## Background
Small printers and assemblers of plastic parts find that ink and glue do not hold on polypropylene and polyethylene. They need a benchtop atmospheric plasma surface treater: a cabinet that feeds a handheld nozzle, whose jet of air plasma makes the surface wettable. The same unit should also serve a robot cell. The maker is a small sheet-metal and machining shop and will build 400 a year.

## Goals
- One pass at 50 mm/s, 8 mm from the work, leaves a track at least 5 mm wide that test ink wets.
- Jet power is adjustable from 300 W or less to at least 700 W.
- The tip reaches into channels 12 mm wide and 12 mm deep.
- The grip is at most 50 mm across and stays under 55 °C in continuous work. Its flexible lead is at least 1.1 m long.
- Worn nozzle parts are changed with hand tools, without opening the cabinet.

## Constraints
- Cabinet at most 360 mm wide, 520 mm deep and 235 mm high over knobs and connectors, flexible leads not counted.
- At most 17 kg in all. One hand carries it, and whatever it is lifted by must bear 1.5 times its weight; it also rides in vans, with shocks of 5 g.
- Supply: 220 V, 50 Hz, 10 A socket, IEC 60320 C14 inlet. Clean dry air at 4 to 6 bar by 8 mm tube, at most 65 L/min.
- Rooms of -10 to 50 °C.
- No finger reaches live or moving parts (IP20), even with the nozzle off. Nozzle to earth pin: 0.1 ohm at most. The plasma stops if the air fails.
- A robot cell connects by a six-pin GX16 plug (stop, run, plasma on). Its bracket has four M5 screws on 46 x 20 mm.
- Factory cost at most 1,600 EUR. There is no budget for injection moulds. Two fitters do the assembly by hand.

---

## What the jet demands

An air arc of this size burns at about 2 kV, so 0.4 A gives 800 W, enough for the 700 W asked. With up to 200 W of losses, the machine takes about 1,000 W. The other cases are a 250 N pull on the handle (1.5 times 17 kg), 5 g in a van, and a nozzle that glows a few centimetres from the operator's fingers.

## Four choices that shape the machine

| Question | Chosen | Rejected, and why |
|---|---|---|
| Where to make the high voltage | In the cabinet, with a screened lead to the torch | In the torch: the core's two halves weigh 485 g each and are 94 mm wide, against a grip of 50 mm |
| Where the arc burns | Inside an earthed tube | Between two electrodes at the tip: live metal lies in a finger's reach |
| Cabinet skin | Welded sheet-steel hood with four screwed panels | Moulded housing: needs a mould, which the budget rules out |
| How to limit the arc's current | Primary and secondary on separate core legs, plus a small choke | Both on one leg: the choke must then supply nearly all of the 157 µH, not 37 µH |

## From the socket to 2 kV

Mains is rectified to 310 V and switched at 25 kHz into a transformer of 24 to 480 turns. The core's round legs are 28 mm across (616 mm²), so the flux is 310 / (4 x 25,000 x 24 x 616e-6) = 0.21 T, which suits power ferrite: it saturates at about 0.4 T when hot.

The turns alone give steps of 310 x 20 = 6.2 kV. The 2 mm striking gap needs an estimated 7.5 kV. The rest must come from ringing between the ballast and the screened lead, and the control stops the pulses at 10 kV. This is the electrical point I trust least until it has run.

The secondary is wound in six sections of 80 turns and potted in epoxy. The core sits between a cradle and a clamp bar of glass-epoxy, because the leakage field would heat steel there. An aluminium chassis and shield keep that field away from the steel. Aluminium also saves about 1 kg on the chassis plate: 276 x 342 x 2 mm weighs 0.5 kg, against 1.5 kg in steel.

## An arc that no finger reaches

The electrode is 5 mm thick in a throat of 9 mm, which makes the 2 mm gap. Six slanted 1 mm holes in a ceramic ring swirl the air and draw the arc forward onto a cone inside the nozzle. With the nozzle off, the tip lies 12 mm down that 9 mm throat.

The nozzle's spout is 9 mm across for 15 mm, so it enters the 12 mm channel. Its jet bore is 4 mm.

The electrode is the wear part. It unscrews from a brass holder that stays in place. Flats of 8 mm and 10 mm take two spanners, so that no torque reaches the ceramic.

## A hot tube behind a cool grip

I estimate 200 °C at the discharge tube. The piece that joins it to the grip has a neck 10 mm long with a 1 mm wall on 20 mm mean diameter. In stainless steel it passes 16 x 63e-6 / 0.01 = 0.1 W/K, about 16 W. Aluminium would pass ten times as much. Four more 1 mm holes send air through the space between tube and grip; it leaves by a 0.7 mm gap behind the nozzle.

The barrel is 42 mm across. Hose, high-voltage lead, return, earth and sensor cable share one 20 mm bore conduit, 1.3 m long. A squeezed rubber disc in the torch's rear grips each of them.

## Lifting 15 kg by a thin roof

The handle folds flush into a pan. When it is pulled, the pan's rims press up against the roof, and two channel ribs carry the load to the roof's bevels. The pivot lies 25.5 mm behind the middle, so the rear rib takes 71%. It is 67 mm from the pan's corner to the bevel, and the rib alone has a section modulus of 105 mm³. Its stress is 250 x 0.71 / 2 x 67 / 105 = 57 MPa, well below the 140 MPa from which DC01 may yield. The hand opening is 112 mm wide, because a large hand is about 95 mm across: an opening of 72 mm would be 23 mm too narrow for it, and the machine could be dropped. The wide pan takes more out of the roof, but it also shortens the rib's lever. The mains feed crosses the shield about 20 mm outside the pan's wall, so that the pan doesn't pinch it.

## Getting 200 W out

The rear fan draws 16 L/s: 200 / (0.016 x 1.15 x 1,005) = 11 K of warming. The left panel has 254 holes of 5 mm, the right one 122 of 3 mm. Both have washable foam behind them. A second fan takes room air through a foam collar and blows it between the heat sink's fins. The power board sits on top of that heat sink, which saves floor area.

## Pieces, and what 400 a year allows

The cost aim and the missing moulds point to laser, brake, lathe and mill, with catalogue controls.

| Pieces | Material | Process, and what it asks |
|---|---|---|
| Plinth, rails, hood, ribs, panels | Steel DC01, 1.5 mm | Laser, bend and weld where needed, powder; one thickness and bend radius |
| Handle pan; bail | Stainless 304; aluminium 6061-T6 | Laser, bend, TIG corners; milled from plate |
| Chassis, transformer shield | Aluminium 5052-H32 | Laser, bend |
| Fan bracket, screen frames | Galvanised steel DX51D | Laser; the bracket is also bent |
| Heat sink | Aluminium 6063-T6 | Sawn from a heat sink maker's profile, drilled; tapered fins |
| Cradle, clamp bar, choke discs | G10 laminate | Routed from plate |
| Bobbins, potting cup | G10 laminate | Turned from tube |
| Windings; potting | Copper; cast epoxy | Wound; poured under vacuum |
| Nozzle, discharge tube, insulator seat | Stainless 316, 304, 303 | Turned, flats milled; thread reliefs |
| Electrode; holder, contact block | Copper; brass C360 | Turned, flats milled; electrode chromed |
| Liner, swirl ring | Alumina | Fired; only fitting faces ground |
| Insulating sleeve | PTFE | Turned from rod |
| Power and control board | FR4 | Etched, placed, soldered |
| Barrel, base, rear cap | Aluminium 6061-T6 | Turned, flats milled on barrel and base, anodised; threads left bare to carry current |
| Screens, gaskets; anchor rubber | Foam; NBR | Cut with cheap steel-rule dies |

Bought in are fans, buttons, meter, pressure switch, regulator, valve, fittings, filter, 24 V supply, semiconductors, cores, conduit and fasteners.

## Order on the bench

Two fitters can work side by side because the modules are built apart.

1. Weld and coat plinth and hood; wind, pot and clamp the transformer.
2. Fit out the chassis, screw it to the plinth, and lower the hood over it.
3. Wire the front panel on the bench, fit front and rear panels, plug in through the right window and close it.
4. Build the torch, slide conduit and cap over its free leads, and connect these in the cabinet.
5. Finish plumbing and wiring through the left window, test, and close it.

## Verdict against the brief

| Target | Verdict |
|---|---|
| 5 mm track at 50 mm/s | To be tested with inks |
| 300 to 700 W | To be tested; estimated 230 to 800 W |
| 12 x 12 mm channel | Met: spout 9 x 15 mm |
| Grip at most 50 mm | Met: 42 mm; the robot bracket behind it is 60 mm wide and comes off with two screws |
| Grip under 55 °C | Missed in hot rooms: it reaches an estimated 55 °C in a room of 40 °C. For 50 °C the rise must fall from 15 K to under 5 K: a longer neck and a vented sleeve on the barrel, within 50 mm, are to be worked out and tested, together with the silicone seal ahead of the neck, which stands about 200 °C and will run hotter. Until then, trials by hand stop in rooms over 35 °C, to leave the estimate 5 K |
| Lead at least 1.1 m | Met: 1.3 m |
| Wear parts by hand tools | To be tested: barrel, nozzle, tube and liner come off, then the electrode. Nozzle and barrel may seize, so both have spanner flats, of 16 mm and 40 mm, and the torch's base has a pair of 40 mm to hold it by. The tube turns with a seized nozzle, and its own flats lie under the barrel: the nozzle's shoulder is 20 mm, as one of 22 mm would not pass the barrel's 21 mm mouth, and so the barrel comes off first |
| 360 x 520 x 235 mm | Met: 326 x 467 x 212 mm, handle folded |
| 17 kg | Met: about 15 kg |
| Lifting at 1.5 times its weight | To be proof-loaded at 250 N, for the thin sheet round the pan above all; 57 MPa calculated in the rib |
| 5 g in a van | To be tested |
| 10 A socket, C14 | Met by calculation: 7.6 A. That is high for 1,000 W, because the rectifier feeds its capacitors directly |
| Air: 4 to 6 bar, 8 mm tube, 65 L/min | Connection met; flow to be tested, estimated 55 L/min |
| Rooms of -10 to 50 °C | Cabinet to be tested; grip as above |
| IP20 | Met: the test finger is 12 mm thick, against vents of 5 mm, guard gaps of 5.4 mm and, with the nozzle off, a throat of 9 mm; the guard's wider eye faces the fan's fixed hub |
| 0.1 ohm to earth | To be tested; the torch's earth wire takes about 0.04 ohm |
| Stop on air failure | To be tested; a pressure switch with an upper and a lower limit enables the arc |
| Robot plug and bracket | Met: GX16 socket, with a plug for hand work that links the run contact alone; four M5 on 46 x 20 mm |
| 1,600 EUR | Not costed; folded sheet, catalogue controls and a small separate wear part serve it, but parts and working hours have to be priced before release |

Three weak spots remain. The nozzle's tip may reach 750 °C and stands bare, so it must cool before anyone touches it. A steel holster must cover it whenever the torch is laid down, with two walls, as a single one would itself burn a hand. The torch has no switch, so one in the holster must open the stop loop, or the jet burns on in there. This need is still missed: where the holster stands, how hot its outer wall gets and what presses its switch have to be worked out and tried. The jet makes ozone and nitrogen oxides, so the bench needs extraction. The extractor's flow switch lies in the same loop, so that no arc burns without suction or relights by itself when suction returns. For work by hand it is wired to pins 1 and 2 of the plug, which a plain link would bridge; in a robot cell it goes in series with the cell's stop. Washing a foam screen means undoing eight screws and four nuts, the price of covers that need a tool.

The model that follows has neither the cooler grip nor the holster with its switch yet, and release waits for both.

design.py (build123d, millimetres) builds the pieces and their assembly, and ends with product, the parts list, where each made piece names the folder of its shop programs. Part 1 of 5:

FILE: design.py
"""Benchtop atmospheric plasma treater: generator cabinet, corrugated conduit and hand torch."""

import math
from collections import namedtuple

from build123d import *


# Sheet metal
SHEET = 1.5
BEND_R = 1.5
BEND_OUT = BEND_R + SHEET
SEAM_GAP = 0.3  # between flanges that are welded at a corner; the ground beads are left off
RELIEF = SHEET  # slots beside a flange that is narrower than its wall
MITRE = math.tan(math.radians(22.5))  # at a corner of 45 degrees

# Threads, fasteners and their holes
PITCH = {3: 0.5, 4: 0.7, 5: 0.8}
CLEAR = {3: 3.4, 4: 4.5, 5: 5.5}
WIDE_CLEAR = {3: 4, 4: 5.3}  # over the nuts of the welded hood
PANEL_PLAY = 0.5  # round a threaded bush, as cut; the powder takes 0.2 of it
CLINCH = {3: (4.2, 6.3, 1.5), 4: (5.4, 7.9, 2), 5: (6.4, 8.7, 2)}  # shank, body, height
STANDOFF_D, STANDOFF_H = {3: 4.2, 4: 7.1}, 10
WELD_STUD_L, WELD_FLANGE, WELD_FLANGE_H = 10, {3: 4.5, 4: 5.5}, 1
WASHER_T, LOCK_WASHER_T, WAVE_WASHER_T = 1, 0.8, 0.5  # toothed and wave washers are drawn flat
G14, G14_PITCH = 13.16, 1.337  # ISO 228 G1/4
EDGE_BREAK, THREAD_BEVEL = 0.3, 0.7

# Cabinet
WIDTH, DEPTH, HEIGHT, CORNER = 320, 400, 208, 20
BEVEL, BEVEL_ANGLE = 22, 25
FOOT_D, FOOT_SOLE, FOOT_H, FOOT_SEAT, FOOT_X, FOOT_Y = 25, 21, 20, 5.6, 120, 150
PLINTH_H, PLINTH_PROUD = 14, 1
RAIL_L, RAIL_H, RAIL_CROWN, RAIL_LAP = 280, 16, 32, 12
DECK = FOOT_H + RAIL_H
WALL_FOOT = DECK + 1
WALL_TOP = HEIGHT - BEVEL * math.tan(math.radians(BEVEL_ANGLE)) - SHEET * math.cos(math.radians(BEVEL_ANGLE))
HOOD_FLANGE, END_FLANGE_L = 18, 260
HOOD_SCREW_IN, END_SCREW_X, SILL_SCREW_Y = 11, 80, 100
ROOF_RIB_L, ROOF_RIB_W, ROOF_RIB_H, ROOF_RIB_Y = 270, 22, 12, 61  # they carry the handle's load to the bevels
PLUG_HOLE, PLUG_HEAD, PLUG_HEAD_H, PLUG_DEEP, PLUG_BARB = 10, 13, 1.5, 9, (10.6, 3.8)

# Panels; places on them are measured from their middle, as seen from outside
PANEL_Z, PANEL_H, END_PANEL_W, SIDE_PANEL_W, PANEL_R = 117, 144, 262, 342, 4
PANEL_SCREW_IN = 5
PANEL_LAP = 11  # over the frame
VENT_Y, VENT_D, VENT_STEP, VENT_RINGS = 75, 3, 10, 4
INTAKE_D, INTAKE_STEP, INTAKE_RINGS = 5, 6.5, 6  # the left panel's two fields: as large as the right one's, and six times as open
AIR_X, POWER_X, KNOB_UP, BUTTON_UP, BUTTON_PITCH = -70, 30, -15, -44, 75
SWITCH_AT, METER_AT = (AIR_X, 41), (POWER_X, 36.5)
REGULATOR_AT, POT_AT = (AIR_X, KNOB_UP), (POWER_X, KNOB_UP)
START_AT, POWER_AT = (POWER_X - BUTTON_PITCH / 2, BUTTON_UP), (POWER_X + BUTTON_PITCH / 2, BUTTON_UP)
INLET_AT, REMOTE_AT, GLAND_AT, AIR_INLET_AT, EARTH_AT = (-95.5, 15), (-92, -35), (40, 15), (105, 43), (105, -35)

# Front controls
SWITCH_BEZEL, SWITCH_PROUD, SWITCH_CUT = 34.5, 7, 31
SWITCH_BODY, SWITCH_DEEP, SWITCH_PORT, SWITCH_LEAD = 30, 20, 30, (10, -10)
SWITCH_LCD, SWITCH_LCD_UP, SWITCH_KEYS, SWITCH_KEYS_UP = (23.5, 16), 1.5, (26, 5), -11
METER_W, METER_H, METER_PROUD = 84, 43, 2.5
METER_CUT, METER_DEEP, METER_TERMINALS, METER_PITCH = (77, 39), 23, 8, 5
METER_LCD, METER_LCD_X, METER_KEY_D, METER_KEY_X = (42, 22), -3, 8, 33
BUTTON_THREAD, BUTTON_HEAD, BUTTON_HEAD_H, BUTTON_BORE, BUTTON_LENS = 22, 25, 2.2, 16, 1.2
BUTTON_DEEP, BUTTON_TRAVEL, BUTTON_TAB_L = 30, 3, 7
BUTTON_TABS = {"C": (-5.5, 0), "NO": (0, 0), "NC": (5.5, 0), "+": (-3, 6.5), "-": (3, 6.5)}  # contact and lamp
POT_BUSH, POT_SHAFT, POT_SHAFT_L, POT_TAB = 8, 6, 20, 11.5
POT_LUG_PITCH, POT_LUG_L, POT_LUG_Z = 7.5, 22, -3.8
KNOB_SKIRT, KNOB_D, KNOB_H, KNOB_CAP, KNOB_OFF, KNOB_FLUTES, KNOB_SCREW_Z = 26, 23, 16, 16, 7.5, 6, 8
AIR_KNOB_D, AIR_KNOB_H, AIR_KNOB_OFF, AIR_KNOB_RIBS, AIR_KNOB_EDGE = 27, 11, 16, 36, 2
REGULATOR_NECK, REGULATOR_NECK_H, SPINDLE, SPINDLE_PITCH = 12, 10, 6, 0.5
REGULATOR_W, REGULATOR_DEEP, REGULATOR_BONNET, REGULATOR_PORT = 50, 74, 36, 60

# Rear fittings
INLET_CUT, INLET_SCREWS, INLET_FLANGE = (27.5, 32), 40, 3  # IEC 60320 C14
INLET_PINS, INLET_DEEP = {"L": (-7, 3), "N": (7, 3), "PE": (0, 7)}, 24
TAB, TAB_L = (0.8, 6.3), 8  # IEC 61210
BULKHEAD_THREAD, BULKHEAD_BACK = 16, 13
REMOTE_THREAD, REMOTE_DEEP, REMOTE_FLOOR, REMOTE_MOUTH, REMOTE_BORE, REMOTE_KEY, REMOTE_PIN_D, REMOTE_PIN_R = 16, 12, 1, 11.5, 13.2, 2, 1, 3.8  # GX16-6
REMOTE_PINS = {**{str(k + 1): Vector(0, REMOTE_PIN_R).rotate(Axis.Z, 36 + 72 * k) for k in range(5)}, "6": Vector()}
LINK_PLUG_D, LINK_PLUG_END, LINK_PLUG_CUPS, LINK_RING_D, LINK_RING = 17, 40, 13.5, 19, (4.5, 15)  # GX16-6

# Folding handle
BEZEL_W, BEZEL_D, BEZEL_T, POCKET_W, POCKET_D = 166, 96, 2, 140, 66
HANDLE_SCREWS = (152, 84)
BAIL_W, BAIL_REACH, BAIL_T, BAIL_ARM, BAIL_GRIP, BAIL_CORNER, BAIL_EDGE = 138, 57.5, 14, 13, 15, 4, 2  # 112 between the arms, for a hand of 95
BAIL_CROOK = 6
PIVOT_D, PIVOT_WALL, PIVOT_L, PIVOT_PROUD, PIVOT_PLAY, BUMPER_H, BAIL_SWING = 4, 0.8, 16, 2, 0.3, 3, 94
PIVOT_Y, PIVOT_Z = POCKET_D / 2 - BAIL_T / 2 - 0.5, HEIGHT + BEZEL_T - BAIL_T / 2
PAN_Z = PIVOT_Z - BAIL_T / 2 - BUMPER_H - SHEET

# Torch; stations are measured along it from the tip
TORCH_TIP, TORCH_LEAN, TORCH_BEARING = (334, -136.5, 2.7), 37.5, 173.5
TORCH_D, TORCH_L, TORCH_NOSE = 42, 211, 23
SPOUT_D, SPOUT_L, JET_D = 9, 15, 4
NOZZLE_SMALL, NOZZLE_D, NOZZLE_L, NOZZLE_BANDS, NOZZLE_STEP = 12, 20, 37, 4, 1.2  # its shoulder passes the barrel's mouth
NOZZLE_SPANNER, NOZZLE_FLATS_END, GRIP_SPANNER, BARREL_FLATS, BASE_FLATS = 16, 35, 40, (118, 132), (153, 167)
CONE_END, BARREL_END, BASE_END = 60, 151, 183
NOZZLE_THREAD, TUBE_THREAD, BODY_THREAD, FINE = 16, 28, 38, 1
UNDERCUT, UNDERCUT_L, RECESS = 1.5, 2, 0.4  # thread reliefs, outside and inside
NOZZLE_END, TUBE_END, SEAT_END, BASE_START, SPIGOT_END = 46, 112, 139, 129, 191
THREAD_SPARE = 1  # an inside thread runs on past its mate
TUBE_RELIEF, SEAT_RELIEF, BARREL_RELIEF, CAP_FLOOR = NOZZLE_END + THREAD_SPARE, BASE_START - THREAD_SPARE, SEAT_END - THREAD_SPARE, SPIGOT_END + UNDERCUT_L
NOZZLE_BORE, JET_L, ARC_CONE_L = 6, 18, 12
TUBE_D, TUBE_WAIST, TUBE_NOSE, TUBE_COLLAR, THROAT_D, CHANNEL_D, CERAMIC_BORE, CERAMIC_D = 32, 29, 19, 99, 9, 20, 26, 25.8
TUBE_SPANNER, TUBE_FLATS_END, SEAT_D, SEAT_SPANNER, PLENUM_START, FUNNEL_ANGLE = 24, 66, 34, 32, 126, 118
BREAK_D, BREAK_START, BREAK_END = 21, 114, 124  # the seat's thin neck, a thermal break
JACKET_HOLES, JACKET_HOLE_D, JACKET_AT, JACKET_TURN = 4, 1, 127, 45  # cooling air from the plenum into the barrel
LINER_START, SKIRT_START, SWIRL_START, SWIRL_END, HUB_END, HUB_D, HUB_BORE, CERAMIC_EDGE = 68, 82, 90, 98, 106, 13, 5.2, 0.3
SKIRT_BORE, FIRED_PLAY = 23.2, 0.4  # between faces that stay as fired
SWIRL_HOLES, SWIRL_HOLE_D, SWIRL_R, SWIRL_SLANT = 6, 1, 8.3, 30
SEAL_BORE, SEAL_CORD, SMALL_CORD, SQUEEZED = 21, 2, 1.5, 0.75
SEAT_FACE, SEAT_BORE, SEAT_THREAD_START, GLAND_L = SWIRL_END + SEAL_CORD * SQUEEZED, 19, 102.5, 2.5
ELECTRODE_TIP, ELECTRODE_D, ELECTRODE_CONE, ELECTRODE_HEAD, ELECTRODE_SPANNER, ELECTRODE_RELIEF, ELECTRODE_END = 61, 5, (67.5, 70), 9, 8, 3.8, 83
HOLDER_D, HOLDER_START, HOLDER_THREAD_END, HOLDER_DRILLED, STUD_START, STUD_END = 12, 75, 84.5, 86, 100.5, 110
HOLDER_SPANNER, HOLDER_FLATS_END, CONTACT_FLATS, CONTACT_FLATS_START = 10, 82, 8, 116
CONTACT_D, CONTACT_START, CONTACT_THREAD_END, CONTACT_DRILLED, CONTACT_END = 10, 102, 111, 113, 124
LEAD_D, FERRULE_D, SOCKET_D, CONTACT_SCREW_AT, CONTACT_SCREW_L = 6, 1.5, 3, 119.5, 4
BASE_BORE, BASE_FLOOR, AIR_PORT_R, AIR_WAY, EARTH_R = 32, 148, 10.5, 3.5, 11
SLEEVE_D, SLEEVE_NECK, SLEEVE_BORE, SLEEVE_TIP, SLEEVE_TAPER, SLEEVE_LEAD_IN = 16, 10, 6.5, 7.5, 4, 0.4
SLEEVE_MOUTH, SLEEVE_STEP = HUB_D + 0.2, HUB_END + 0.2
SLEEVE_ROOM, SLEEVE_FLOOR, SLEEVE_SHOULDER = CONTACT_D + 0.2, CONTACT_END + 0.2, BASE_START - SMALL_CORD * SQUEEZED
BARREL_BORE, BARREL_GAP, BARREL_MOUTH, BARREL_ROOM, BARREL_NECK = 36, 0.5, (21, 41.5), 24, (28, 48)
LUG_PITCH, LUG_SPLAY = 9, 27  # the arc's return and the protective earth have a screw each
LUG_SCREWS = [(side * LUG_PITCH / 2, -EARTH_R) for side in (-1, 1)]
BASE_HOLES = [(0, AIR_PORT_R, 5, 5.5, 7.5), *[(x, y, 3, 6, 7.5) for x, y in LUG_SCREWS]]  # place, thread, tapped, drilled
HOSE_D, EARTH_WIRE_D, SENSOR_CABLE_D = 6, 2.2, 3.5
TORCH_STAT, TORCH_STAT_AT = (5.4, 2.6, 13.5), 153  # the thermostat on the base's bore: across, thick, long
ANCHOR_SEAT, ANCHOR_PLATE_D, ANCHOR_PLATE_T, ANCHOR_PLAY, CAP_LEDGE = 34, 33.8, 3, 0.6, 28
FOLLOWER_T, FOLLOWER_HOLE, FOLLOWER_LUGS, LUG_W, LUG_SLOT, LUG_SLOT_DEEP = 5, 3.6, 36.4, 5.7, 6, 4  # the lugs clear the cap's thread
ANCHOR_D, ANCHOR_T, ANCHOR_GAP = 29, 4, 3.5  # the rubber as cut and drawn, and as the cap squeezes it; it fills 81 % of its room
ANCHOR_BITE = 0.2  # its holes are so much smaller than what they grip
FOLLOWER_AT = CAP_FLOOR - FOLLOWER_T
ANCHOR_AT, ANCHOR_FLOOR = FOLLOWER_AT - ANCHOR_GAP / 2, FOLLOWER_AT - ANCHOR_GAP - ANCHOR_PLATE_T
ANCHOR_HOLES = {"air": ((0, 7.5), HOSE_D), "electrode": ((0, -1.5), LEAD_D), "return": ((-7.5, 2), EARTH_WIRE_D), "body": ((7.5, 2), EARTH_WIRE_D), "heat": ((0, -9.5), SENSOR_CABLE_D)}
MOUNT_W, MOUNT_L, MOUNT_T, MOUNT_BACK, MOUNT_AT, MOUNT_HOLES = 60, 30, 10, 34, 162, (46, 20)
SADDLE_W, SADDLE_H, SADDLE_SCREWS, SADDLE_SEAT, SADDLE_COUNTERBORE = 28, 17, (157, 167), 28, 8

# Conduit
CONDUIT_D, CONDUIT_ROOT, CONDUIT_BORE, CONDUIT_PITCH = 25, 21, 20, 4.5
FITTING_D, FITTING_L, FITTING_HEX, FITTING_HEX_L, FITTING_TURN = 33, 35, 30, 8, 125
FITTING_THREAD, FITTING_PITCH, FITTING_THREAD_L, FITTING_BORE, FITTING_SOCKET = 25, 1.5, 10, 20, 22  # M25 x 1.5
CAP_NECK = TORCH_L - FITTING_THREAD_L + THREAD_SPARE  # the nylon fitting stands past the cap's edge and shields the leads
GRIP_BORE = 11.8  # the holes for hose, lead, wires and cable are drawn as one
CONDUIT_ARCH = [(146, -111, 225), (104, -96, 235), (4, -40, 236), (-101, 23, 227), (-202, 79, 212), (-284, 137, 183)]
CONDUIT_LOOP = [(-337, 200, 143), (-355, 332, 72), (-284, 428, 68), (-144, 438, 97), (-49, 312, 127)]
TORCH_LIFT, WORK_LIFT, TORCH_SWEEP, WORK_SWEEP = 20, 2, 45, 20  # its flexing as a hand moves the torch; at work the jet is 10 mm long

# Chassis
CHASSIS_W, CHASSIS_D, CHASSIS_T, CHASSIS_LIP = 280, 350, 2, 12
CABLE_LIP, LIP_TIES, LIP_TIE_Z = 17, (120, 20), 11  # the right lip carries the remote socket's wires
CHASSIS_Z = DECK - SHEET + STANDOFF_H
CHASSIS_TOP = CHASSIS_Z + CHASSIS_T
CHASSIS_SCREWS = [(-110, -164), (110, -164), (-110, 164), (110, 164), (-62, 30), (128, 48)]
SINK_AT, CONTROL_AT, SUPPLY_AT, CHOKE_AT = (-20, -65), (101, -85), (-8, 26), (95, 22)
TRANSFORMER_AT, FILTER_AT, POST_AT, VALVE_AT = (50, 85), (75, 142), (-2, 140), (-90, 45)
CHASSIS_TIES = [(-110, 16, 90), (64, -38, 90), (64, -92, 90)]  # place and heading of the wires
TIE_SLOT, TIE_BRIDGE = (7, 2.5), 9
EARTH_STUDS = [(127, 140), (-55, 135), (56, 46), (-128, -146), (-128, 125), (-35, 135)]  # mains; arc's return; 24 V supply and core; front panel; hood and rear panel; torch
FRONT_EARTH_AT, PANEL_TIES = (-108, -40), [(-7.5, 0), (85, 0)]  # on the back of the front panel
BOND_Y, BOND_Z = 146, 100  # earth studs on the side panels and in the hood's rear corners

# Cooling: the rear fan draws 16 L/s through the side panels, most of it through the left one; 200 W of losses warm it by 11 K.
# The front fan takes room air through its collar and blows 7 L/s between the fins: with 55 W on it, the heat sink runs 18 K over the room.
Fan = namedtuple("Fan", "size pitch bore hub")
FRONT_FAN, REAR_FAN, FAN_T, FAN_BLADES = Fan(80, 71.5, 76.4, 35), Fan(92, 82.5, 88.2, 37), 25, 7
FAN_HOLE, FAN_FLANGE, FAN_STRUT, FAN_WIRE, FAN_LEAD = 4.3, 4, 3, 1.4, 12
FRONT_FAN_AT, REAR_FAN_AT = (SINK_AT[1], -24), (-25, 13)  # on the bracket and on the rear panel
COLLAR, COLLAR_WINDOW, COLLAR_T, COLLAR_Y = (110, 119), (92, 107), 20, -70  # as cut and drawn; the screen's frame squeezes it to 16.5
GUARD_WIRE, GUARD_HUB, GUARD_STEP, GUARD_RINGS, GUARD_EYE, GUARD_WELD = 1.6, 18, 7, 6, 8, 0.4
BRACKET_X, BRACKET_Y, BRACKET_L, BRACKET_H, BRACKET_FOOT, BRACKET_SHELF, SHELF_L = -135, -25, 200, 120, 18, 36, 140
BRACKET_SCREWS = [(BRACKET_X + 11, BRACKET_Y + y) for y in (-85, 0, 85)]
WINDOW_S, WINDOW_Y = 76, 25  # in the bracket, for air and a hand at the valve
TIE_X, TIE_SPAN, TIE_YS = -116, 22, (-60, 60)  # slots for the hose ties
SCREEN, SCREEN_STUDS, SCREEN_STUD_L, SPACER_D = (260, 104), (246, 90), 16, 6
GASKET_T = 3  # the room between vents and foam, over which the air spreads
SCREEN_T, SCREEN_GAP = 6, 4  # the foam as cut and drawn, and as its frame squeezes it
PANE, PANES, PANE_PITCH = (44, 84), 5, 47  # openings of the screen's frame
GASKET_WINDOW = ((PANES - 1) * PANE_PITCH + PANE[0], PANE[1])
SINK_L, SINK_W, SINK_H, SINK_BASE, SINK_LEG, SINK_FOOT = 160, 100, 70, 8, 4, 15
SINK_NOSE = 7.5  # it runs on so far to the left, to within 1 of the fan
WALL_TIE = (25, 37)  # a cable tie on the rear leg
SINK_TIES = [(WALL_TIE[0], WALL_TIE[1] + up * TIE_BRIDGE / 2) for up in (-1, 1)]
FINS, FIN_ROOT, FIN_TIP, FIN_H, FIN_PITCH, SINK_SCREWS = 9, 3.4, 1.6, 56, 9.6, (110, 119)

# Inverter; places are measured from the heat sink's middle
BOARD_T, POWER_BOARD, POWER_HOLES, CONTROL_BOARD, CONTROL_HOLES = 1.6, (170, 110), (144, 86), (68, 140), (58, 130)
POWER_WING, WING_HOLE = (-49, 22, 87), (-29.5, POWER_HOLES[1] / 2)  # left, right and rear edge of the board's wing for two bus capacitors; its pillar
IGBT_PLACES, IGBT_LEADS, IGBT_T, IGBT_PAD_T = [(x, FIN_PITCH / 2) for x in (-62, -38, -14, 10)], [(x, -20) for x in (-5.45, 0, 5.45)], 5, 0.3  # TO-247
BRIDGE_PLACE, BRIDGE_LEADS, BRIDGE_T = (40, FIN_PITCH / 2), [(x, 15) for x in (12.5, 2.5, -5, -12.5)], 4.6  # GBJ, from plus to minus
BOARD_R, BOARD_HOLE, LEAD_HOLE, DRIVER_HOLE = 3, 3.2, 1.6, 7
THERMOSTAT_X, THERMOSTAT_UP, THERMOSTAT_SCREWS, THERMOSTAT_TABS, THERMOSTAT_H = -15, 55, 24, 12, 20
SUPPLY, SUPPLY_SCREWS, SUPPLY_FLOOR, SUPPLY_STEP = (78, 51, 28), 55, 1.5, 14
TERMINALS_AT, TERMINAL_BLOCK, TERMINAL_PITCH, TERMINAL_H, BARRIER_H = (31, -3.5), (12, 39.6), 7.62, 15, 23  # of the supply
FILTER, FILTER_SCREWS, FILTER_CARRIER, FILTER_TAB_Y, FILTER_TAB_Z = (52, 40, 28), 64, (54, 31, 14), 11, 19

# Transformer and choke
LINE_AMPS, BUS_VOLTS, HERTZ, ARC_AMPS, IGNITION_KV = 7.6, 310, 25000, 0.5, 7  # rms; 7 kV is the peak of 10 kV at which the control board stops the pulses
PRIMARY_TURNS, SECTION_TURNS, CHOKE_TURNS, LITZ, SECTION_WIRE = 24, 80, 40, (250, 0.1), 0.45  # the ballast is 120 uH of leakage between the two legs, with the shield on, and 37 uH of choke
LEG_D, LEG_PITCH, LEG_L, YOKE_H = 28, 66, 38, 22
CRADLE, CRADLE_POCKET, CRADLE_SCREWS, ROD_PITCH, ROD_L = (168, 60, 12), 4, (152, 44), 148, 145
BAR_W, BAR_T, CUSHION_T = 28, 8, 1
CORE_Z = CRADLE[2] - CRADLE_POCKET
COIL_Z, CORE_TOP = CORE_Z + YOKE_H, CORE_Z + 2 * (YOKE_H + LEG_L)
BAR_Z = CORE_TOP + CUSHION_T
SHIELD_Y, SHIELD_H, SHIELD_W, SHIELD_FOOT = 118, BAR_Z + BAR_T + 1.5, 80, 39  # the wall's front face, the canopy's underside over the chassis; the foot carries the mains filter
SHIELD_TIE, CANOPY_TIES = (17, 90), (13, 73)  # for the mains feed: on the wall, and so far ahead of it
CANOPY_W, CANOPY_D, CANOPY_LIP = 130, 84, 10
CORE_SEAT, BOBBIN_BORE, BOBBIN_L = (96.5, 29), 29.5, 74  # for cores that are sintered to 2 %
PRIMARY_IN, PRIMARY_OUT, CHEEK_D, CHEEK_T = 33, 39, 45, 4
SECTIONS, SECTION_L, SECTION_IN, SECTION_OUT, RIB_D, RIB_T, FIRST_RIB = 6, 6.5, 36, 44, 48, 2, 10
PRIMARY_AMPS = ARC_AMPS * SECTIONS * SECTION_TURNS / PRIMARY_TURNS
RIB_ZS = [FIRST_RIB + k * (SECTION_L + RIB_T) for k in range(SECTIONS + 1)]
SECTION_ZS = [rib + RIB_T for rib in RIB_ZS[:-1]]
RIB_SLOT = 3  # the wire crosses from section to section
CUP_D, CUP_WALL, CUP_SPIGOT, POTTING_TOP, RISER_R = 68, 2, 33, 69, 27.5
SENSE_TURNS, SENSE_WIRE, SENSE_OUT, SENSE_Z, SENSE_L = 2, 0.8, 38, RIB_ZS[-1] + RIB_T, 3  # beyond the earthed end, it reads the torch's voltage
SECONDARY_LEADS = {  # they turn up through the resin and leave by the cup's mouth: the winding's diameter, height, bearing, room in the bend and above it
    "live": (SECTION_OUT, SECTION_ZS[0] + SECTION_L / 2, 75, 3, LEAD_D + 0.2),
    "earth": (SECTION_OUT, SECTION_ZS[-1] + SECTION_L / 2, 200, 3, 3),
    "sense": (SENSE_OUT, SENSE_Z + SENSE_L / 2, -50, 2.8, 2.8),
}
CORE_STRIP, STRIP_OUT = (10, 34, 0.3), 10  # it earths the core, and stands so far out of it
TOROID, CHOKE_COIL, DISC_D, DISC_T = (50.8, 31.8, 25.4), (57, 23, 32), 56, 2  # outside, bore, height
CHOKE_ENDS, CHOKE_GAP, PRIMARY_ENDS = 0, 3, -50  # bearings at which the leads leave
TIE_MOUNT, TIE_MOUNT_H, CHOKE_TIE_Y = 19, 4.5, -15.5
POST_D, POST_H, POST_GROOVES, POST_LEADS = 25, 45, (10, 20, 30), (180, 240)  # bearings of the torch's lead and the secondary's
BOOT_WALL, BOOT_ROOM, BOOT_BEAD, BOOT_MOUTH = 3, 8, 1, 100

# Air
VALVE, VALVE_SCREWS, VALVE_SEAT, VALVE_LIFT, VALVE_ORIFICE, PLUNGER_L = (22, 40, 25), 14, 20.5, 1.5, 2, 21.5
COIL, COIL_OFF = (28, 22, 29), 3
FITTING_TOP, ELBOW_AXIS, ELBOW_REACH, HOSE_IN = 19, 14.5, 21, 17
SLIM_D, SLIM_TOP, SLIM_HOSE_IN, SLIM_KEY = 10, 16, 13.5, 2.5  # the round fitting in the torch

UP, DOWN = (Align.CENTER, Align.CENTER, Align.MIN), (Align.CENTER, Align.CENTER, Align.MAX)
FLIP = Rot(180, 0, 0)
FRONT = Plane((0, -DEPTH / 2, PANEL_Z), (1, 0, 0), (0, -1, 0)).location
RIGHT = Plane((WIDTH / 2, 0, PANEL_Z), (0, 1, 0), (1, 0, 0)).location
REAR, LEFT = Rot(0, 0, 180) * FRONT, Rot(0, 0, 180) * RIGHT
TORCH = Pos(TORCH_TIP) * Rot(0, 0, TORCH_BEARING) * Rot(0, TORCH_LEAN, 0)
GLAND = REAR * Pos(*GLAND_AT, SHEET)


def point(place, x=0, y=0, z=0):
    return (place * Pos(x, y, z)).position


def way(place, x=0, y=0, z=1):
    return point(place, x, y, z) - point(place)


def corners(across, along, middle=(0, 0)):
    return [(middle[0] + i * across / 2, middle[1] + j * along / 2) for j in (-1, 1) for i in (-1, 1)]


def pair(across, middle=(0, 0)):
    return [(middle[0] + i * across / 2, middle[1]) for i in (-1, 1)]


def panel_screws(width):
    return [(i * (width / 2 - PANEL_SCREW_IN), j * (PANEL_H / 2 - PANEL_SCREW_IN)) for j in (-1, 0, 1) for i in (-1, 0, 1) if i or j]


TORCH_MOUTH, GLAND_MOUTH = point(TORCH, z=TORCH_L + FITTING_L), point(GLAND, z=FITTING_L)
HOOD_SCREWS = corners(2 * END_SCREW_X, DEPTH - 2 * HOOD_SCREW_IN) + corners(WIDTH - 2 * HOOD_SCREW_IN, 2 * SILL_SCREW_Y)
UNDER_SCREWS = BRACKET_SCREWS + pair(VALVE_SCREWS, VALVE_AT) + pair(SUPPLY_SCREWS, SUPPLY_AT)  # reached through plugged holes in the plinth
POWER_PILLARS = [*corners(*POWER_HOLES), WING_HOLE]
CHASSIS_NUTS = corners(*SINK_SCREWS, SINK_AT) + corners(*CRADLE_SCREWS, TRANSFORMER_AT) + pair(FILTER_SCREWS, FILTER_AT)


def turned(*outline):
    """The half section of a turned piece, from (diameter, z) corners."""
    with BuildSketch(Plane.XZ) as half:
        Polygon(*[(d / 2, z) for d, z in outline], align=None)
    return half.sketch


def ring(outside, bore, start, end):
    return turned((bore, start), (outside, start), (outside, end), (bore, end))


def hexagon(flats, z=0):
    with BuildSketch(Plane.XY.offset(z)) as outline:
        RegularPolygon(flats / 2, 6, major_radius=False)
    return outline.sketch


def rounded(size, radius, at=(0, 0, 0)):
    with BuildSketch(Plane(at)) as outline:
        RectangleRounded(size[0], size[1], radius)
    return outline.sketch


def octagon(inset):
    """The corners of the cabinet's plan, so far inside its walls."""
    x, y = WIDTH / 2 - inset, DEPTH / 2 - inset
    u, v = WIDTH / 2 - CORNER - inset * MITRE, DEPTH / 2 - CORNER - inset * MITRE
    return [(u, -y), (x, -v), (x, v), (u, y), (-u, y), (-x, v), (-x, -v), (-u, -y)]


def edge(x, y, z, heading):
    """A sheet's edge where a bend starts: on its underside, with y leading out of the sheet."""
    return Plane((x, y, z), Vector(0, -1, 0).rotate(Axis.Z, heading), (0, 0, 1))


def octagon_edges(inset, z):
    plan = octagon(inset)
    return [(edge((a[0] + b[0]) / 2, (a[1] + b[1]) / 2, z, 45 * (k - 1)), math.dist(a, b)) for k, (a, b) in enumerate(zip(plan, plan[1:] + plan[:1]))]


def flange(start, width, angle, length, leg=None, thickness=SHEET, radius=BEND_R):
    """Adds a bend (positive: upward) and its leg to the piece in hand, and gives the leg's far edge. leg: its widths at root and end."""
    centre = start.from_local_coords((0, 0, radius + thickness if angle > 0 else -radius))
    pivot = Axis(centre, start.x_dir * math.copysign(1, angle))
    with BuildSketch(Plane(start.origin, start.x_dir, -start.y_dir)) as cut:
        Rectangle(width, thickness, align=(Align.CENTER, Align.MIN))
    revolve(cut.sketch, pivot, abs(angle))
    bent = Plane(centre + (start.origin - centre).rotate(pivot, abs(angle)), start.x_dir, start.z_dir.rotate(pivot, abs(angle)))
    root, end = leg or (width, width)
    with BuildSketch(bent) as face:
        Polygon((-root / 2, 0), (root / 2, 0), (end / 2, length), (-end / 2, length), align=None)
    extrude(face.sketch, thickness)
    return Plane(bent.from_local_coords((0, length, 0)), bent.x_dir, bent.z_dir)


# Plinth and hood


def make_plinth():
    inset = BEND_OUT - PLINTH_PROUD
    with BuildPart() as plinth:
        with BuildSketch():
            Polygon(*octagon(inset), align=None)
            with Locations(*HOOD_SCREWS):
                Circle(WIDE_CLEAR[4] / 2, mode=Mode.SUBTRACT)
            with Locations(*UNDER_SCREWS):
                Circle(PLUG_HOLE / 2, mode=Mode.SUBTRACT)
            with Locations(*CHASSIS_SCREWS):
                Circle(STANDOFF_D[4] / 2, mode=Mode.SUBTRACT)
        extrude(amount=SHEET)
        for side, length in octagon_edges(inset, 0):
            skirt = length + 2 * BEND_R * MITRE - SEAM_GAP
            flange(side, length - SHEET, -90, PLINTH_H - BEND_OUT, (skirt, skirt))
    return plinth.part


def make_foot_rail():
    crown = RAIL_CROWN - 2 * BEND_OUT
    with BuildPart() as rail:
        with BuildSketch():
            Rectangle(RAIL_L, crown)
            with Locations(*pair(2 * FOOT_X)):
                Circle(CLINCH[5][0] / 2, mode=Mode.SUBTRACT)
        extrude(amount=SHEET)
        for side in (-1, 1):
            web = flange(edge(0, side * crown / 2, 0, side * 90), RAIL_L, 90, RAIL_H - SHEET - 2 * BEND_OUT)
            flange(web, RAIL_L, -90, RAIL_LAP)  # spot welded under the deck
    return rail.part


def make_end_frame():
    foot, top, heel = WALL_FOOT - PANEL_Z, WALL_TOP - PANEL_Z, DECK + BEND_OUT - PANEL_Z
    setback = BEND_OUT * MITRE
    half = WIDTH / 2 - CORNER - setback
    jamb = (DEPTH - SIDE_PANEL_W) / 2 + PANEL_LAP - CORNER - setback
    with BuildPart() as frame:
        with BuildSketch(Plane.XY.offset(-SHEET)):
            Polygon((-half, foot), (half, foot), (half, top), (-half, top), align=None)
            RectangleRounded(END_PANEL_W - 2 * PANEL_LAP, PANEL_H - 2 * PANEL_LAP, PANEL_R, mode=Mode.SUBTRACT)
            with Locations((0, foot)):
                Rectangle(END_FLANGE_L, 2 * (heel - foot), mode=Mode.SUBTRACT)
            with Locations(*pair(END_FLANGE_L + RELIEF, (0, foot))):
                SlotOverall(2 * (heel - foot + RELIEF), RELIEF, rotation=90, mode=Mode.SUBTRACT)
            with Locations(*panel_screws(END_PANEL_W)):
                Circle(CLINCH[3][0] / 2, mode=Mode.SUBTRACT)
        extrude(amount=SHEET)
        for side, heading in ((1, 0), (-1, 180)):
            post = flange(edge(side * half, (foot + top) / 2, -SHEET, heading), top - foot, -45, CORNER * math.sqrt(2) - 2 * setback)
            flange(post, top - foot, -45, jamb)
        flange(edge(0, heel, -SHEET, -90), END_FLANGE_L, -90, HOOD_FLANGE - BEND_OUT)
        with BuildSketch(Plane.YZ):  # nuts of the side panels
            with Locations(*[(up, along - DEPTH / 2) for along, up in panel_screws(SIDE_PANEL_W) if along > 0]):
                Circle(CLINCH[3][0] / 2)
        extrude(amount=WIDTH, both=True, mode=Mode.SUBTRACT)
        with BuildSketch(Plane.XZ.offset(-heel)):
            with Locations(*pair(2 * END_SCREW_X, (0, -HOOD_SCREW_IN))):
                Circle(CLINCH[4][0] / 2)
        extrude(amount=BEND_OUT, mode=Mode.SUBTRACT)
    return frame.part


def make_sill():
    length, heel, top = SIDE_PANEL_W - 2 * PANEL_LAP, DECK + BEND_OUT - PANEL_Z, PANEL_LAP - PANEL_H / 2
    with BuildPart() as sill:
        with BuildSketch(Plane.XY.offset(-SHEET)):
            with Locations((0, (heel + top) / 2)):
                Rectangle(length, top - heel)
            with Locations((0, PANEL_SCREW_IN - PANEL_H / 2)):
                Circle(CLINCH[3][0] / 2, mode=Mode.SUBTRACT)
        extrude(amount=SHEET)
        flange(edge(0, heel, -SHEET, -90), length, -90, HOOD_FLANGE - BEND_OUT)
        with BuildSketch(Plane.XZ.offset(-heel)):
            with Locations(*pair(2 * SILL_SCREW_Y, (0, -HOOD_SCREW_IN))):
                Circle(CLINCH[4][0] / 2)
        extrude(amount=BEND_OUT, mode=Mode.SUBTRACT)
    return sill.part


def make_header():
    foot, top = PANEL_H / 2 - PANEL_LAP, WALL_TOP - PANEL_Z
    with BuildPart() as header:
        with BuildSketch(Plane.XY.offset(-SHEET)):
            with Locations((0, (foot + top) / 2)):
                Rectangle(SIDE_PANEL_W - 2 * PANEL_LAP, top - foot)
            with Locations((0, PANEL_H / 2 - PANEL_SCREW_IN)):
                Circle(CLINCH[3][0] / 2, mode=Mode.SUBTRACT)
        extrude(amount=SHEET)
    return header.part


def make_roof():
    slope = math.radians(BEVEL_ANGLE)
    setback = BEND_OUT * math.tan(slope / 2)
    facet = BEVEL / math.cos(slope) - setback
    with BuildPart() as roof:
        with BuildSketch():
            Polygon(*octagon(BEVEL + setback), align=None)
            RectangleRounded(POCKET_W + 2 * SHEET + 1, POCKET_D + 1, 1, mode=Mode.SUBTRACT)
            with Locations(*corners(*HANDLE_SCREWS)):
                Circle(CLEAR[4] / 2, mode=Mode.SUBTRACT)
        extrude(amount=SHEET)
        for side, length in octagon_edges(BEVEL + setback, 0):  # the mitres are welded and ground
            root = length - 2 * SEAM_GAP
            flange(side, root, -BEVEL_ANGLE, facet, (root, length + 2 * MITRE * (facet * math.cos(slope) + BEND_R * math.sin(slope)) - SEAM_GAP))
    return roof.part


def make_roof_rib():
    web = ROOF_RIB_W - 2 * BEND_OUT
    with BuildPart() as rib:
        Box(ROOF_RIB_L, web, SHEET, align=UP)
        for side in (-1, 1):
            flange(edge(0, side * web / 2, 0, side * 90), ROOF_RIB_L, 90, ROOF_RIB_H - BEND_OUT)
    return rib.part


# Panels


def panel_blank(width):
    with BuildSketch() as blank:
        RectangleRounded(width, PANEL_H, PANEL_R)
        with Locations(*panel_screws(width)):
            Circle(WIDE_CLEAR[3] / 2, mode=Mode.SUBTRACT)
    return blank.sketch


def make_front_panel():
    with BuildPart() as panel:
        extrude(panel_blank(END_PANEL_W), SHEET)
        with BuildSketch():
            with Locations(SWITCH_AT):
                RectangleRounded(SWITCH_CUT, SWITCH_CUT, 1)
            with Locations(METER_AT):
                RectangleRounded(*METER_CUT, 1)
            with Locations(REGULATOR_AT):
                Circle((REGULATOR_NECK + PANEL_PLAY) / 2)
            with Locations(POT_AT):
                Circle((POT_BUSH + PANEL_PLAY) / 2)
            with Locations((POT_AT[0] - POT_TAB, POT_AT[1])):  # the potentiometer's tab, behind the knob
                Circle(1.5)
            with Locations(START_AT, POWER_AT):
                Circle((BUTTON_THREAD + PANEL_PLAY) / 2)
        extrude(amount=SHEET, mode=Mode.SUBTRACT)
    return panel.part


def make_rear_panel():
    with BuildPart() as panel:
        extrude(panel_blank(END_PANEL_W), SHEET)
        with BuildSketch():
            with Locations(INLET_AT):
                RectangleRounded(*INLET_CUT, 2)
            with Locations(*pair(INLET_SCREWS, INLET_AT)):
                Circle(CLEAR[3] / 2)
            for place, bush in ((REMOTE_AT, REMOTE_THREAD), (GLAND_AT, FITTING_THREAD), (AIR_INLET_AT, BULKHEAD_THREAD)):
                with Locations(place):
                    Circle((bush + PANEL_PLAY) / 2)
            with Locations(EARTH_AT):
                Circle(CLEAR[4] / 2)
            with Locations(REAR_FAN_AT):
                Circle(REAR_FAN.bore / 2)
                with GridLocations(REAR_FAN.pitch, REAR_FAN.pitch, 2, 2):  # 92 mm fan
                    Circle(CLEAR[4] / 2)
        extrude(amount=SHEET, mode=Mode.SUBTRACT)
    return panel.part


def vented_panel(d, step, rings):
    with BuildPart() as panel:
        extrude(panel_blank(SIDE_PANEL_W), SHEET)
        with BuildSketch():
            with Locations(*pair(2 * VENT_Y)):
                Circle(d / 2)
                for k in range(1, rings + 1):
                    with PolarLocations(k * step, 6 * k, start_angle=90):
                        Circle(d / 2)
        extrude(amount=SHEET, mode=Mode.SUBTRACT)
    return panel.part


def make_side_panel():
    return vented_panel(VENT_D, VENT_STEP, VENT_RINGS)


def make_intake_panel():
    return vented_panel(INTAKE_D, INTAKE_STEP, INTAKE_RINGS)


def make_dust_screen():
    with BuildPart() as screen:
        extrude(rounded(SCREEN, PANEL_R), SCREEN_T)
        with Locations(*corners(*SCREEN_STUDS)):
            Hole(SPACER_D / 2)
    return screen.part


def make_screen_gasket():
    with BuildPart() as gasket:
        extrude(rounded(SCREEN, PANEL_R), GASKET_T)
        extrude(rounded(GASKET_WINDOW, PANEL_R), GASKET_T, mode=Mode.SUBTRACT)
        with Locations(*corners(*SCREEN_STUDS)):
            Hole(SPACER_D / 2)
    return gasket.part


def make_screen_frame():
    with BuildPart() as frame:
        with BuildSketch():
            RectangleRounded(*SCREEN, PANEL_R)
            with GridLocations(PANE_PITCH, 0, PANES, 1):
                RectangleRounded(*PANE, PANEL_R, mode=Mode.SUBTRACT)
            with Locations(*corners(*SCREEN_STUDS)):
                Circle(CLEAR[3] / 2, mode=Mode.SUBTRACT)
        extrude(amount=SHEET)
    return frame.part


# Folding handle


def make_handle_bezel():
    with BuildPart() as bezel:
        with BuildSketch():
            RectangleRounded(BEZEL_W, BEZEL_D, 3)
            RectangleRounded(POCKET_W, POCKET_D, 1, mode=Mode.SUBTRACT)
            with Locations(*corners(*HANDLE_SCREWS)):
                Circle(CLEAR[4] / 2, mode=Mode.SUBTRACT)
        extrude(amount=BEZEL_T)
    return bezel.part


def make_handle_pan():
    across, along = POCKET_W - 2 * BEND_R, POCKET_D - 2 * BEND_R
    wide, deep = POCKET_W - SEAM_GAP, POCKET_D - SEAM_GAP  # the corners are TIG welded, and carry the pins' load to the rims; the beads are left off
    with BuildPart() as pan:
        Box(across, along, SHEET, align=UP)
        for side in (-1, 1):
            flange(edge(side * across / 2, 0, 0, 90 - side * 90), along - SHEET, 90, HEIGHT - PAN_Z - BEND_OUT - SEAM_GAP, (deep, deep))
            wall = flange(edge(0, side * along / 2, 0, side * 90), across - SHEET, 90, HEIGHT - SHEET - PAN_Z - 2 * BEND_OUT, (wide, wide))
            flange(wall, wide, -90, (BEZEL_D - POCKET_D) / 2 - BEND_OUT, (BEZEL_W, BEZEL_W))  # backs the roof
        with Locations(*corners(*HANDLE_SCREWS)):
            Hole(CLEAR[4] / 2)
        with BuildSketch(Plane.YZ):
            with Locations((PIVOT_Y, PIVOT_Z - PAN_Z)):
                Circle((PIVOT_D + PIVOT_PLAY) / 2)
        extrude(amount=BEZEL_W, both=True, mode=Mode.SUBTRACT)
    return pan.part


def bail_plan():
    with BuildSketch() as plan:
        with Locations((0, BAIL_T / 2)):
            Rectangle(BAIL_W, BAIL_REACH + BAIL_T / 2, align=(Align.CENTER, Align.MAX))
            Rectangle(BAIL_W - 2 * BAIL_ARM, BAIL_REACH + BAIL_T / 2 - BAIL_GRIP, align=(Align.CENTER, Align.MAX), mode=Mode.SUBTRACT)
        fillet(plan.vertices().group_by(Axis.Y)[1], BAIL_CROOK)
        fillet(plan.vertices().group_by(Axis.Y)[0], BAIL_CORNER)
    return plan.sketch


def make_handle_bail():
    with BuildPart() as bail:
        extrude(bail_plan(), BAIL_T / 2, both=True)
        fillet(bail.edges().filter_by(Plane.XY).filter_by(lambda e: abs(e.center().X) < BAIL_W / 2 - BAIL_ARM + 0.1 and 1 - BAIL_REACH < e.center().Y < 0), BAIL_EDGE)
        with BuildSketch(Plane.YZ):  # knuckles, drilled through for the spring pins
            Rectangle(BAIL_T, BAIL_T, align=(Align.MIN, Align.CENTER))
            Circle(BAIL_T / 2, mode=Mode.SUBTRACT)
            Circle(PIVOT_D / 2)
        extrude(amount=BAIL_W, both=True, mode=Mode.SUBTRACT)
    return bail.part


# Chassis and cooling


def make_chassis():  # of aluminium, in which the transformer's leakage field loses 3 W
    bend, fold = 2 * CHASSIS_T, {"thickness": CHASSIS_T, "radius": CHASSIS_T}
    left, right, along = -CHASSIS_W / 2, CHASSIS_W / 2 - bend, CHASSIS_D - 2 * bend
    holes = [
        (CLEAR[4], [*CHASSIS_SCREWS, *BRACKET_SCREWS, *pair(VALVE_SCREWS, VALVE_AT)]),
        (CLEAR[3], pair(SUPPLY_SCREWS, SUPPLY_AT)),
        (CLINCH[4][0], CHASSIS_NUTS),
        (CLINCH[5][0], [CHOKE_AT]),
        (STANDOFF_D[3], corners(*CONTROL_HOLES, CONTROL_AT)),
        (4, [*EARTH_STUDS, POST_AT]),
    ]
    with BuildPart() as chassis:
        with BuildSketch():
            with Locations(((left + right) / 2, 0)):
                Rectangle(right - left, along)
            for d, places in holes:
                with Locations(*places):
                    Circle(d / 2, mode=Mode.SUBTRACT)
            with Locations(*[Pos(x, y) * Rot(0, 0, heading) * Pos(0, side * TIE_BRIDGE / 2) for x, y, heading in CHASSIS_TIES for side in (-1, 1)]):
                SlotOverall(*TIE_SLOT, mode=Mode.SUBTRACT)
        extrude(amount=CHASSIS_T)
        flange(edge(right, 0, 0, 0), along - 2 * CHASSIS_T, 90, CABLE_LIP - bend, **fold)
        with BuildSketch(Plane.YZ.offset(right)):
            with Locations(*[(y, LIP_TIE_Z) for y in LIP_TIES]):
                SlotOverall(*TIE_SLOT)
        extrude(amount=bend, mode=Mode.SUBTRACT)
        for side in (-1, 1):
            flange(edge((left + right - CHASSIS_T) / 2, side * along / 2, 0, side * 90), right - left - CHASSIS_T, 90, CHASSIS_LIP - bend, **fold)
    return chassis.part


def make_fan_bracket():
    foot, top = CHASSIS_TOP - PANEL_Z + BEND_OUT, CHASSIS_TOP + BRACKET_H - PANEL_Z - BEND_OUT
    with BuildPart() as bracket:
        with BuildSketch():
            with Locations((BRACKET_Y, (foot + top) / 2)):
                Rectangle(BRACKET_L, top - foot)
            with Locations((WINDOW_Y, 0)):
                RectangleRounded(WINDOW_S, WINDOW_S, PANEL_R, mode=Mode.SUBTRACT)
            with Locations(FRONT_FAN_AT):
                Circle(FRONT_FAN.bore / 2, mode=Mode.SUBTRACT)
                with GridLocations(FRONT_FAN.pitch, FRONT_FAN.pitch, 2, 2):  # 80 mm fan
                    Circle(CLINCH[4][0] / 2, mode=Mode.SUBTRACT)
        extrude(amount=SHEET)
        flange(edge(BRACKET_Y, foot, 0, -90), BRACKET_L, 90, BRACKET_FOOT - BEND_OUT)
        flange(edge(0, top, 0, 90), SHELF_L, 90, BRACKET_SHELF - BEND_OUT)  # shelf for the hoses
        with BuildSketch(Plane.XZ.offset(-foot)):
            with Locations(*[(y, x - BRACKET_X) for x, y in BRACKET_SCREWS]):
                Circle(CLINCH[4][0] / 2)
        extrude(amount=BEND_OUT, mode=Mode.SUBTRACT)
        with BuildSketch(Plane.XZ.offset(-top)):
            with Locations(*[(y, TIE_X - BRACKET_X + side * TIE_SPAN / 2) for y in TIE_YS for side in (-1, 1)]):
                SlotOverall(*TIE_SLOT)
        extrude(amount=-BEND_OUT, mode=Mode.SUBTRACT)
    return bracket.part


def make_intake_collar():  # closes the gap between fan bracket and dust screen, so that the front fan draws room air
    with BuildPart() as collar:
        extrude(rounded(COLLAR, PANEL_R), COLLAR_T)
        extrude(rounded(COLLAR_WINDOW, PANEL_R), COLLAR_T, mode=Mode.SUBTRACT)
    return collar.part


def sink_section():
    with BuildSketch(Plane.YZ) as section:
        Rectangle(SINK_W, SINK_H, align=(Align.CENTER, Align.MIN))
        Rectangle(SINK_W + 2 * SINK_FOOT, SINK_LEG, align=(Align.CENTER, Align.MIN))
        Rectangle(SINK_W - 2 * SINK_LEG, SINK_H - SINK_BASE, align=(Align.CENTER, Align.MIN), mode=Mode.SUBTRACT)
        with Locations((0, SINK_H - SINK_BASE - FIN_H / 2)):
            with GridLocations(FIN_PITCH, 0, FINS, 1):
                Polygon((-FIN_TIP / 2, 0), (FIN_TIP / 2, 0), (FIN_ROOT / 2, FIN_H), (-FIN_ROOT / 2, FIN_H), align=Align.CENTER)  # tapered, for the die's tongues
        fillet([corner for corner in section.vertices() if not math.isclose(corner.Y, SINK_H - SINK_BASE)], 0.6)
        fillet([corner for corner in section.vertices() if math.isclose(corner.Y, SINK_H - SINK_BASE)], 1.5)  # the fins' roots
    return section.sketch

def make_heat_sink():
    with BuildPart() as sink:
        extrude(Pos(SINK_L / 2, 0) * sink_section(), SINK_L + SINK_NOSE, dir=(-1, 0, 0))
        with Locations(*corners(*SINK_SCREWS)):
            Cylinder(CLEAR[4] / 2, SINK_LEG, align=UP, mode=Mode.SUBTRACT)
        with Locations(*[(x, y, SINK_H) for x, y in (*IGBT_PLACES, BRIDGE_PLACE, *POWER_PILLARS)]):
            Cylinder(3 / 2, SINK_BASE + 1, align=DOWN, mode=Mode.SUBTRACT)  # M3, through into the gaps between the fins
        with BuildSketch(Plane.XZ.offset(-SINK_W / 2)):
            with Locations(*pair(THERMOSTAT_SCREWS, (THERMOSTAT_X, THERMOSTAT_UP))):
                Circle(3 / 2)  # M3
            with Locations(*SINK_TIES):
                Circle(CLEAR[4] / 2)
        extrude(amount=SINK_LEG, mode=Mode.SUBTRACT)
    return sink.part


# Boards


def make_power_board():
    leads = [(x + u, y + v) for x, y in IGBT_PLACES for u, v in IGBT_LEADS] + [(BRIDGE_PLACE[0] + u, BRIDGE_PLACE[1] + v) for u, v in BRIDGE_LEADS]
    with BuildPart() as board:
        with BuildSketch() as outline:
            Rectangle(*POWER_BOARD)
            with Locations((POWER_WING[0], 0)):
                Rectangle(POWER_WING[1] - POWER_WING[0], POWER_WING[2], align=Align.MIN)
            fillet(outline.vertices(), BOARD_R)
        extrude(amount=BOARD_T)
        for d, places in ((BOARD_HOLE, POWER_PILLARS), (DRIVER_HOLE, [*IGBT_PLACES, BRIDGE_PLACE]), (LEAD_HOLE, leads)):
            with Locations(*places):
                Hole(d / 2)
    return board.part


def make_control_board():
    with BuildPart() as board:
        extrude(rounded(CONTROL_BOARD, BOARD_R), BOARD_T)
        with Locations(*corners(*CONTROL_HOLES)):
            Hole(BOARD_HOLE / 2)
    return board.part


# Transformer and choke


def make_cradle():
    with BuildPart() as cradle:
        extrude(rounded(CRADLE, 4), CRADLE[2])
        with BuildSketch(Plane.XY.offset(CORE_Z)):
            SlotOverall(*CORE_SEAT)
        extrude(amount=CRADLE_POCKET, mode=Mode.SUBTRACT)
        with Locations(*corners(*CRADLE_SCREWS)):
            Hole(CLEAR[4] / 2)
        with Locations(*pair(ROD_PITCH)):
            Hole(5 / 2)  # M5
    return cradle.part


def make_clamp_bar():
    with BuildPart() as bar:
        extrude(rounded((CRADLE[0], BAR_W), 4), BAR_T)
        with Locations(*pair(ROD_PITCH)):
            Hole(CLEAR[5] / 2)
    return bar.part


def make_transformer_shield():  # with the chassis it keeps the leakage field out of the steel of roof and mains filter
    """Its wall lies on z = 0 and faces the transformer; y rises from the chassis."""
    top, reach, offset = SHIELD_H - BEND_R, CANOPY_D - BEND_R - BEND_OUT, TRANSFORMER_AT[0] - FILTER_AT[0]
    with BuildPart() as shield:
        with BuildSketch():
            with Locations((0, (BEND_OUT + top) / 2)):
                Rectangle(SHIELD_W, top - BEND_OUT)
            with Locations(*pair(TIE_BRIDGE, SHIELD_TIE)):
                SlotOverall(*TIE_SLOT, rotation=90, mode=Mode.SUBTRACT)
        extrude(amount=SHEET)
        flange(edge(0, BEND_OUT, 0, -90), SHIELD_W, -90, SHIELD_FOOT - BEND_OUT)
        front = flange(edge(0, top, 0, 90), SHIELD_W, 90, reach)
        with BuildSketch(Plane.XZ.offset(-SHIELD_H)):
            with Locations((offset, front.origin.Z)):
                Rectangle(CANOPY_W, reach - 2 * RELIEF, align=(Align.CENTER, Align.MAX))
        extrude(amount=-SHEET)
        flange(Plane(front.origin + (offset, 0, 0), front.x_dir, front.z_dir), CANOPY_W, 90, CANOPY_LIP - BEND_OUT)  # the mains feed runs over its bend
        with BuildSketch(Plane.XZ.offset(-SHIELD_H)):
            with Locations(*[slot for z in CANOPY_TIES for slot in pair(TIE_BRIDGE, (SHIELD_TIE[0], z))]):
                SlotOverall(*TIE_SLOT, rotation=90)
        extrude(amount=-SHEET, mode=Mode.SUBTRACT)
        with BuildSketch(Plane.XZ):
            with Locations(*pair(FILTER_SCREWS, (0, SHIELD_Y + SHEET - FILTER_AT[1]))):
                Circle(CLEAR[4] / 2)
        extrude(amount=-SHEET, mode=Mode.SUBTRACT)
    return shield.part


def make_core_cushion():
    with BuildPart() as cushion:
        with BuildSketch():
            SlotCenterToCenter(LEG_PITCH, LEG_D - 2)
        extrude(amount=CUSHION_T)
    return cushion.part


def make_core_strip():  # the cushion presses it on the core
    with BuildPart() as strip:
        extrude(rounded(CORE_STRIP, 2), CORE_STRIP[2])
    return strip.part


def make_primary_bobbin():
    with BuildPart() as bobbin:
        revolve(ring(CHEEK_D, BOBBIN_BORE, 0, BOBBIN_L))
        revolve(ring(CHEEK_D, PRIMARY_IN, CHEEK_T, BOBBIN_L - CHEEK_T), mode=Mode.SUBTRACT)
    return bobbin.part


def make_primary_winding():
    with BuildPart() as winding:
        revolve(ring(PRIMARY_OUT, PRIMARY_IN, CHEEK_T, BOBBIN_L - CHEEK_T))
    return winding.part


def make_secondary_bobbin():  # semiconducting paint in its bore lies on the earthed core, and keeps the field out of the air gap
    with BuildPart() as bobbin:
        revolve(ring(CUP_SPIGOT - 0.1, BOBBIN_BORE, 0, CUP_WALL))
        revolve(ring(SECTION_IN, BOBBIN_BORE, CUP_WALL, BOBBIN_L))
        for rib in RIB_ZS:
            revolve(ring(RIB_D, SECTION_IN, rib, rib + RIB_T))
        with Locations((0, SECTION_IN / 2)):
            Box(RIB_SLOT, RIB_D, BOBBIN_L, align=(Align.CENTER, Align.MIN, Align.MIN), mode=Mode.SUBTRACT)
    return bobbin.part


def make_secondary_winding():  # one section
    with BuildPart() as winding:
        revolve(ring(SECTION_OUT, SECTION_IN, 0, SECTION_L))
    return winding.part


def make_sense_winding():
    with BuildPart() as winding:
        revolve(ring(SENSE_OUT, SECTION_IN, 0, SENSE_L))
    return winding.part


def lead_out(name):
    """Where a lead leaves its winding, with z pointing outward."""
    winding, height, bearing, *_ = SECONDARY_LEADS[name]
    return Rot(0, 0, bearing) * Pos(winding / 2, 0, height) * Rot(0, 90, 0)


def lead_up(name, z=None):
    """Where a lead has turned upward, or where it passes a height."""
    winding, height, bearing, *_ = SECONDARY_LEADS[name]
    return Rot(0, 0, bearing) * Pos(RISER_R, 0, z or height + RISER_R - winding / 2)


def make_potting_cup():
    with BuildPart() as cup:
        revolve(ring(CUP_D, CUP_SPIGOT, 0, BOBBIN_L))
        revolve(ring(CUP_D - 2 * CUP_WALL, 0, CUP_WALL, BOBBIN_L), mode=Mode.SUBTRACT)
    return cup.part
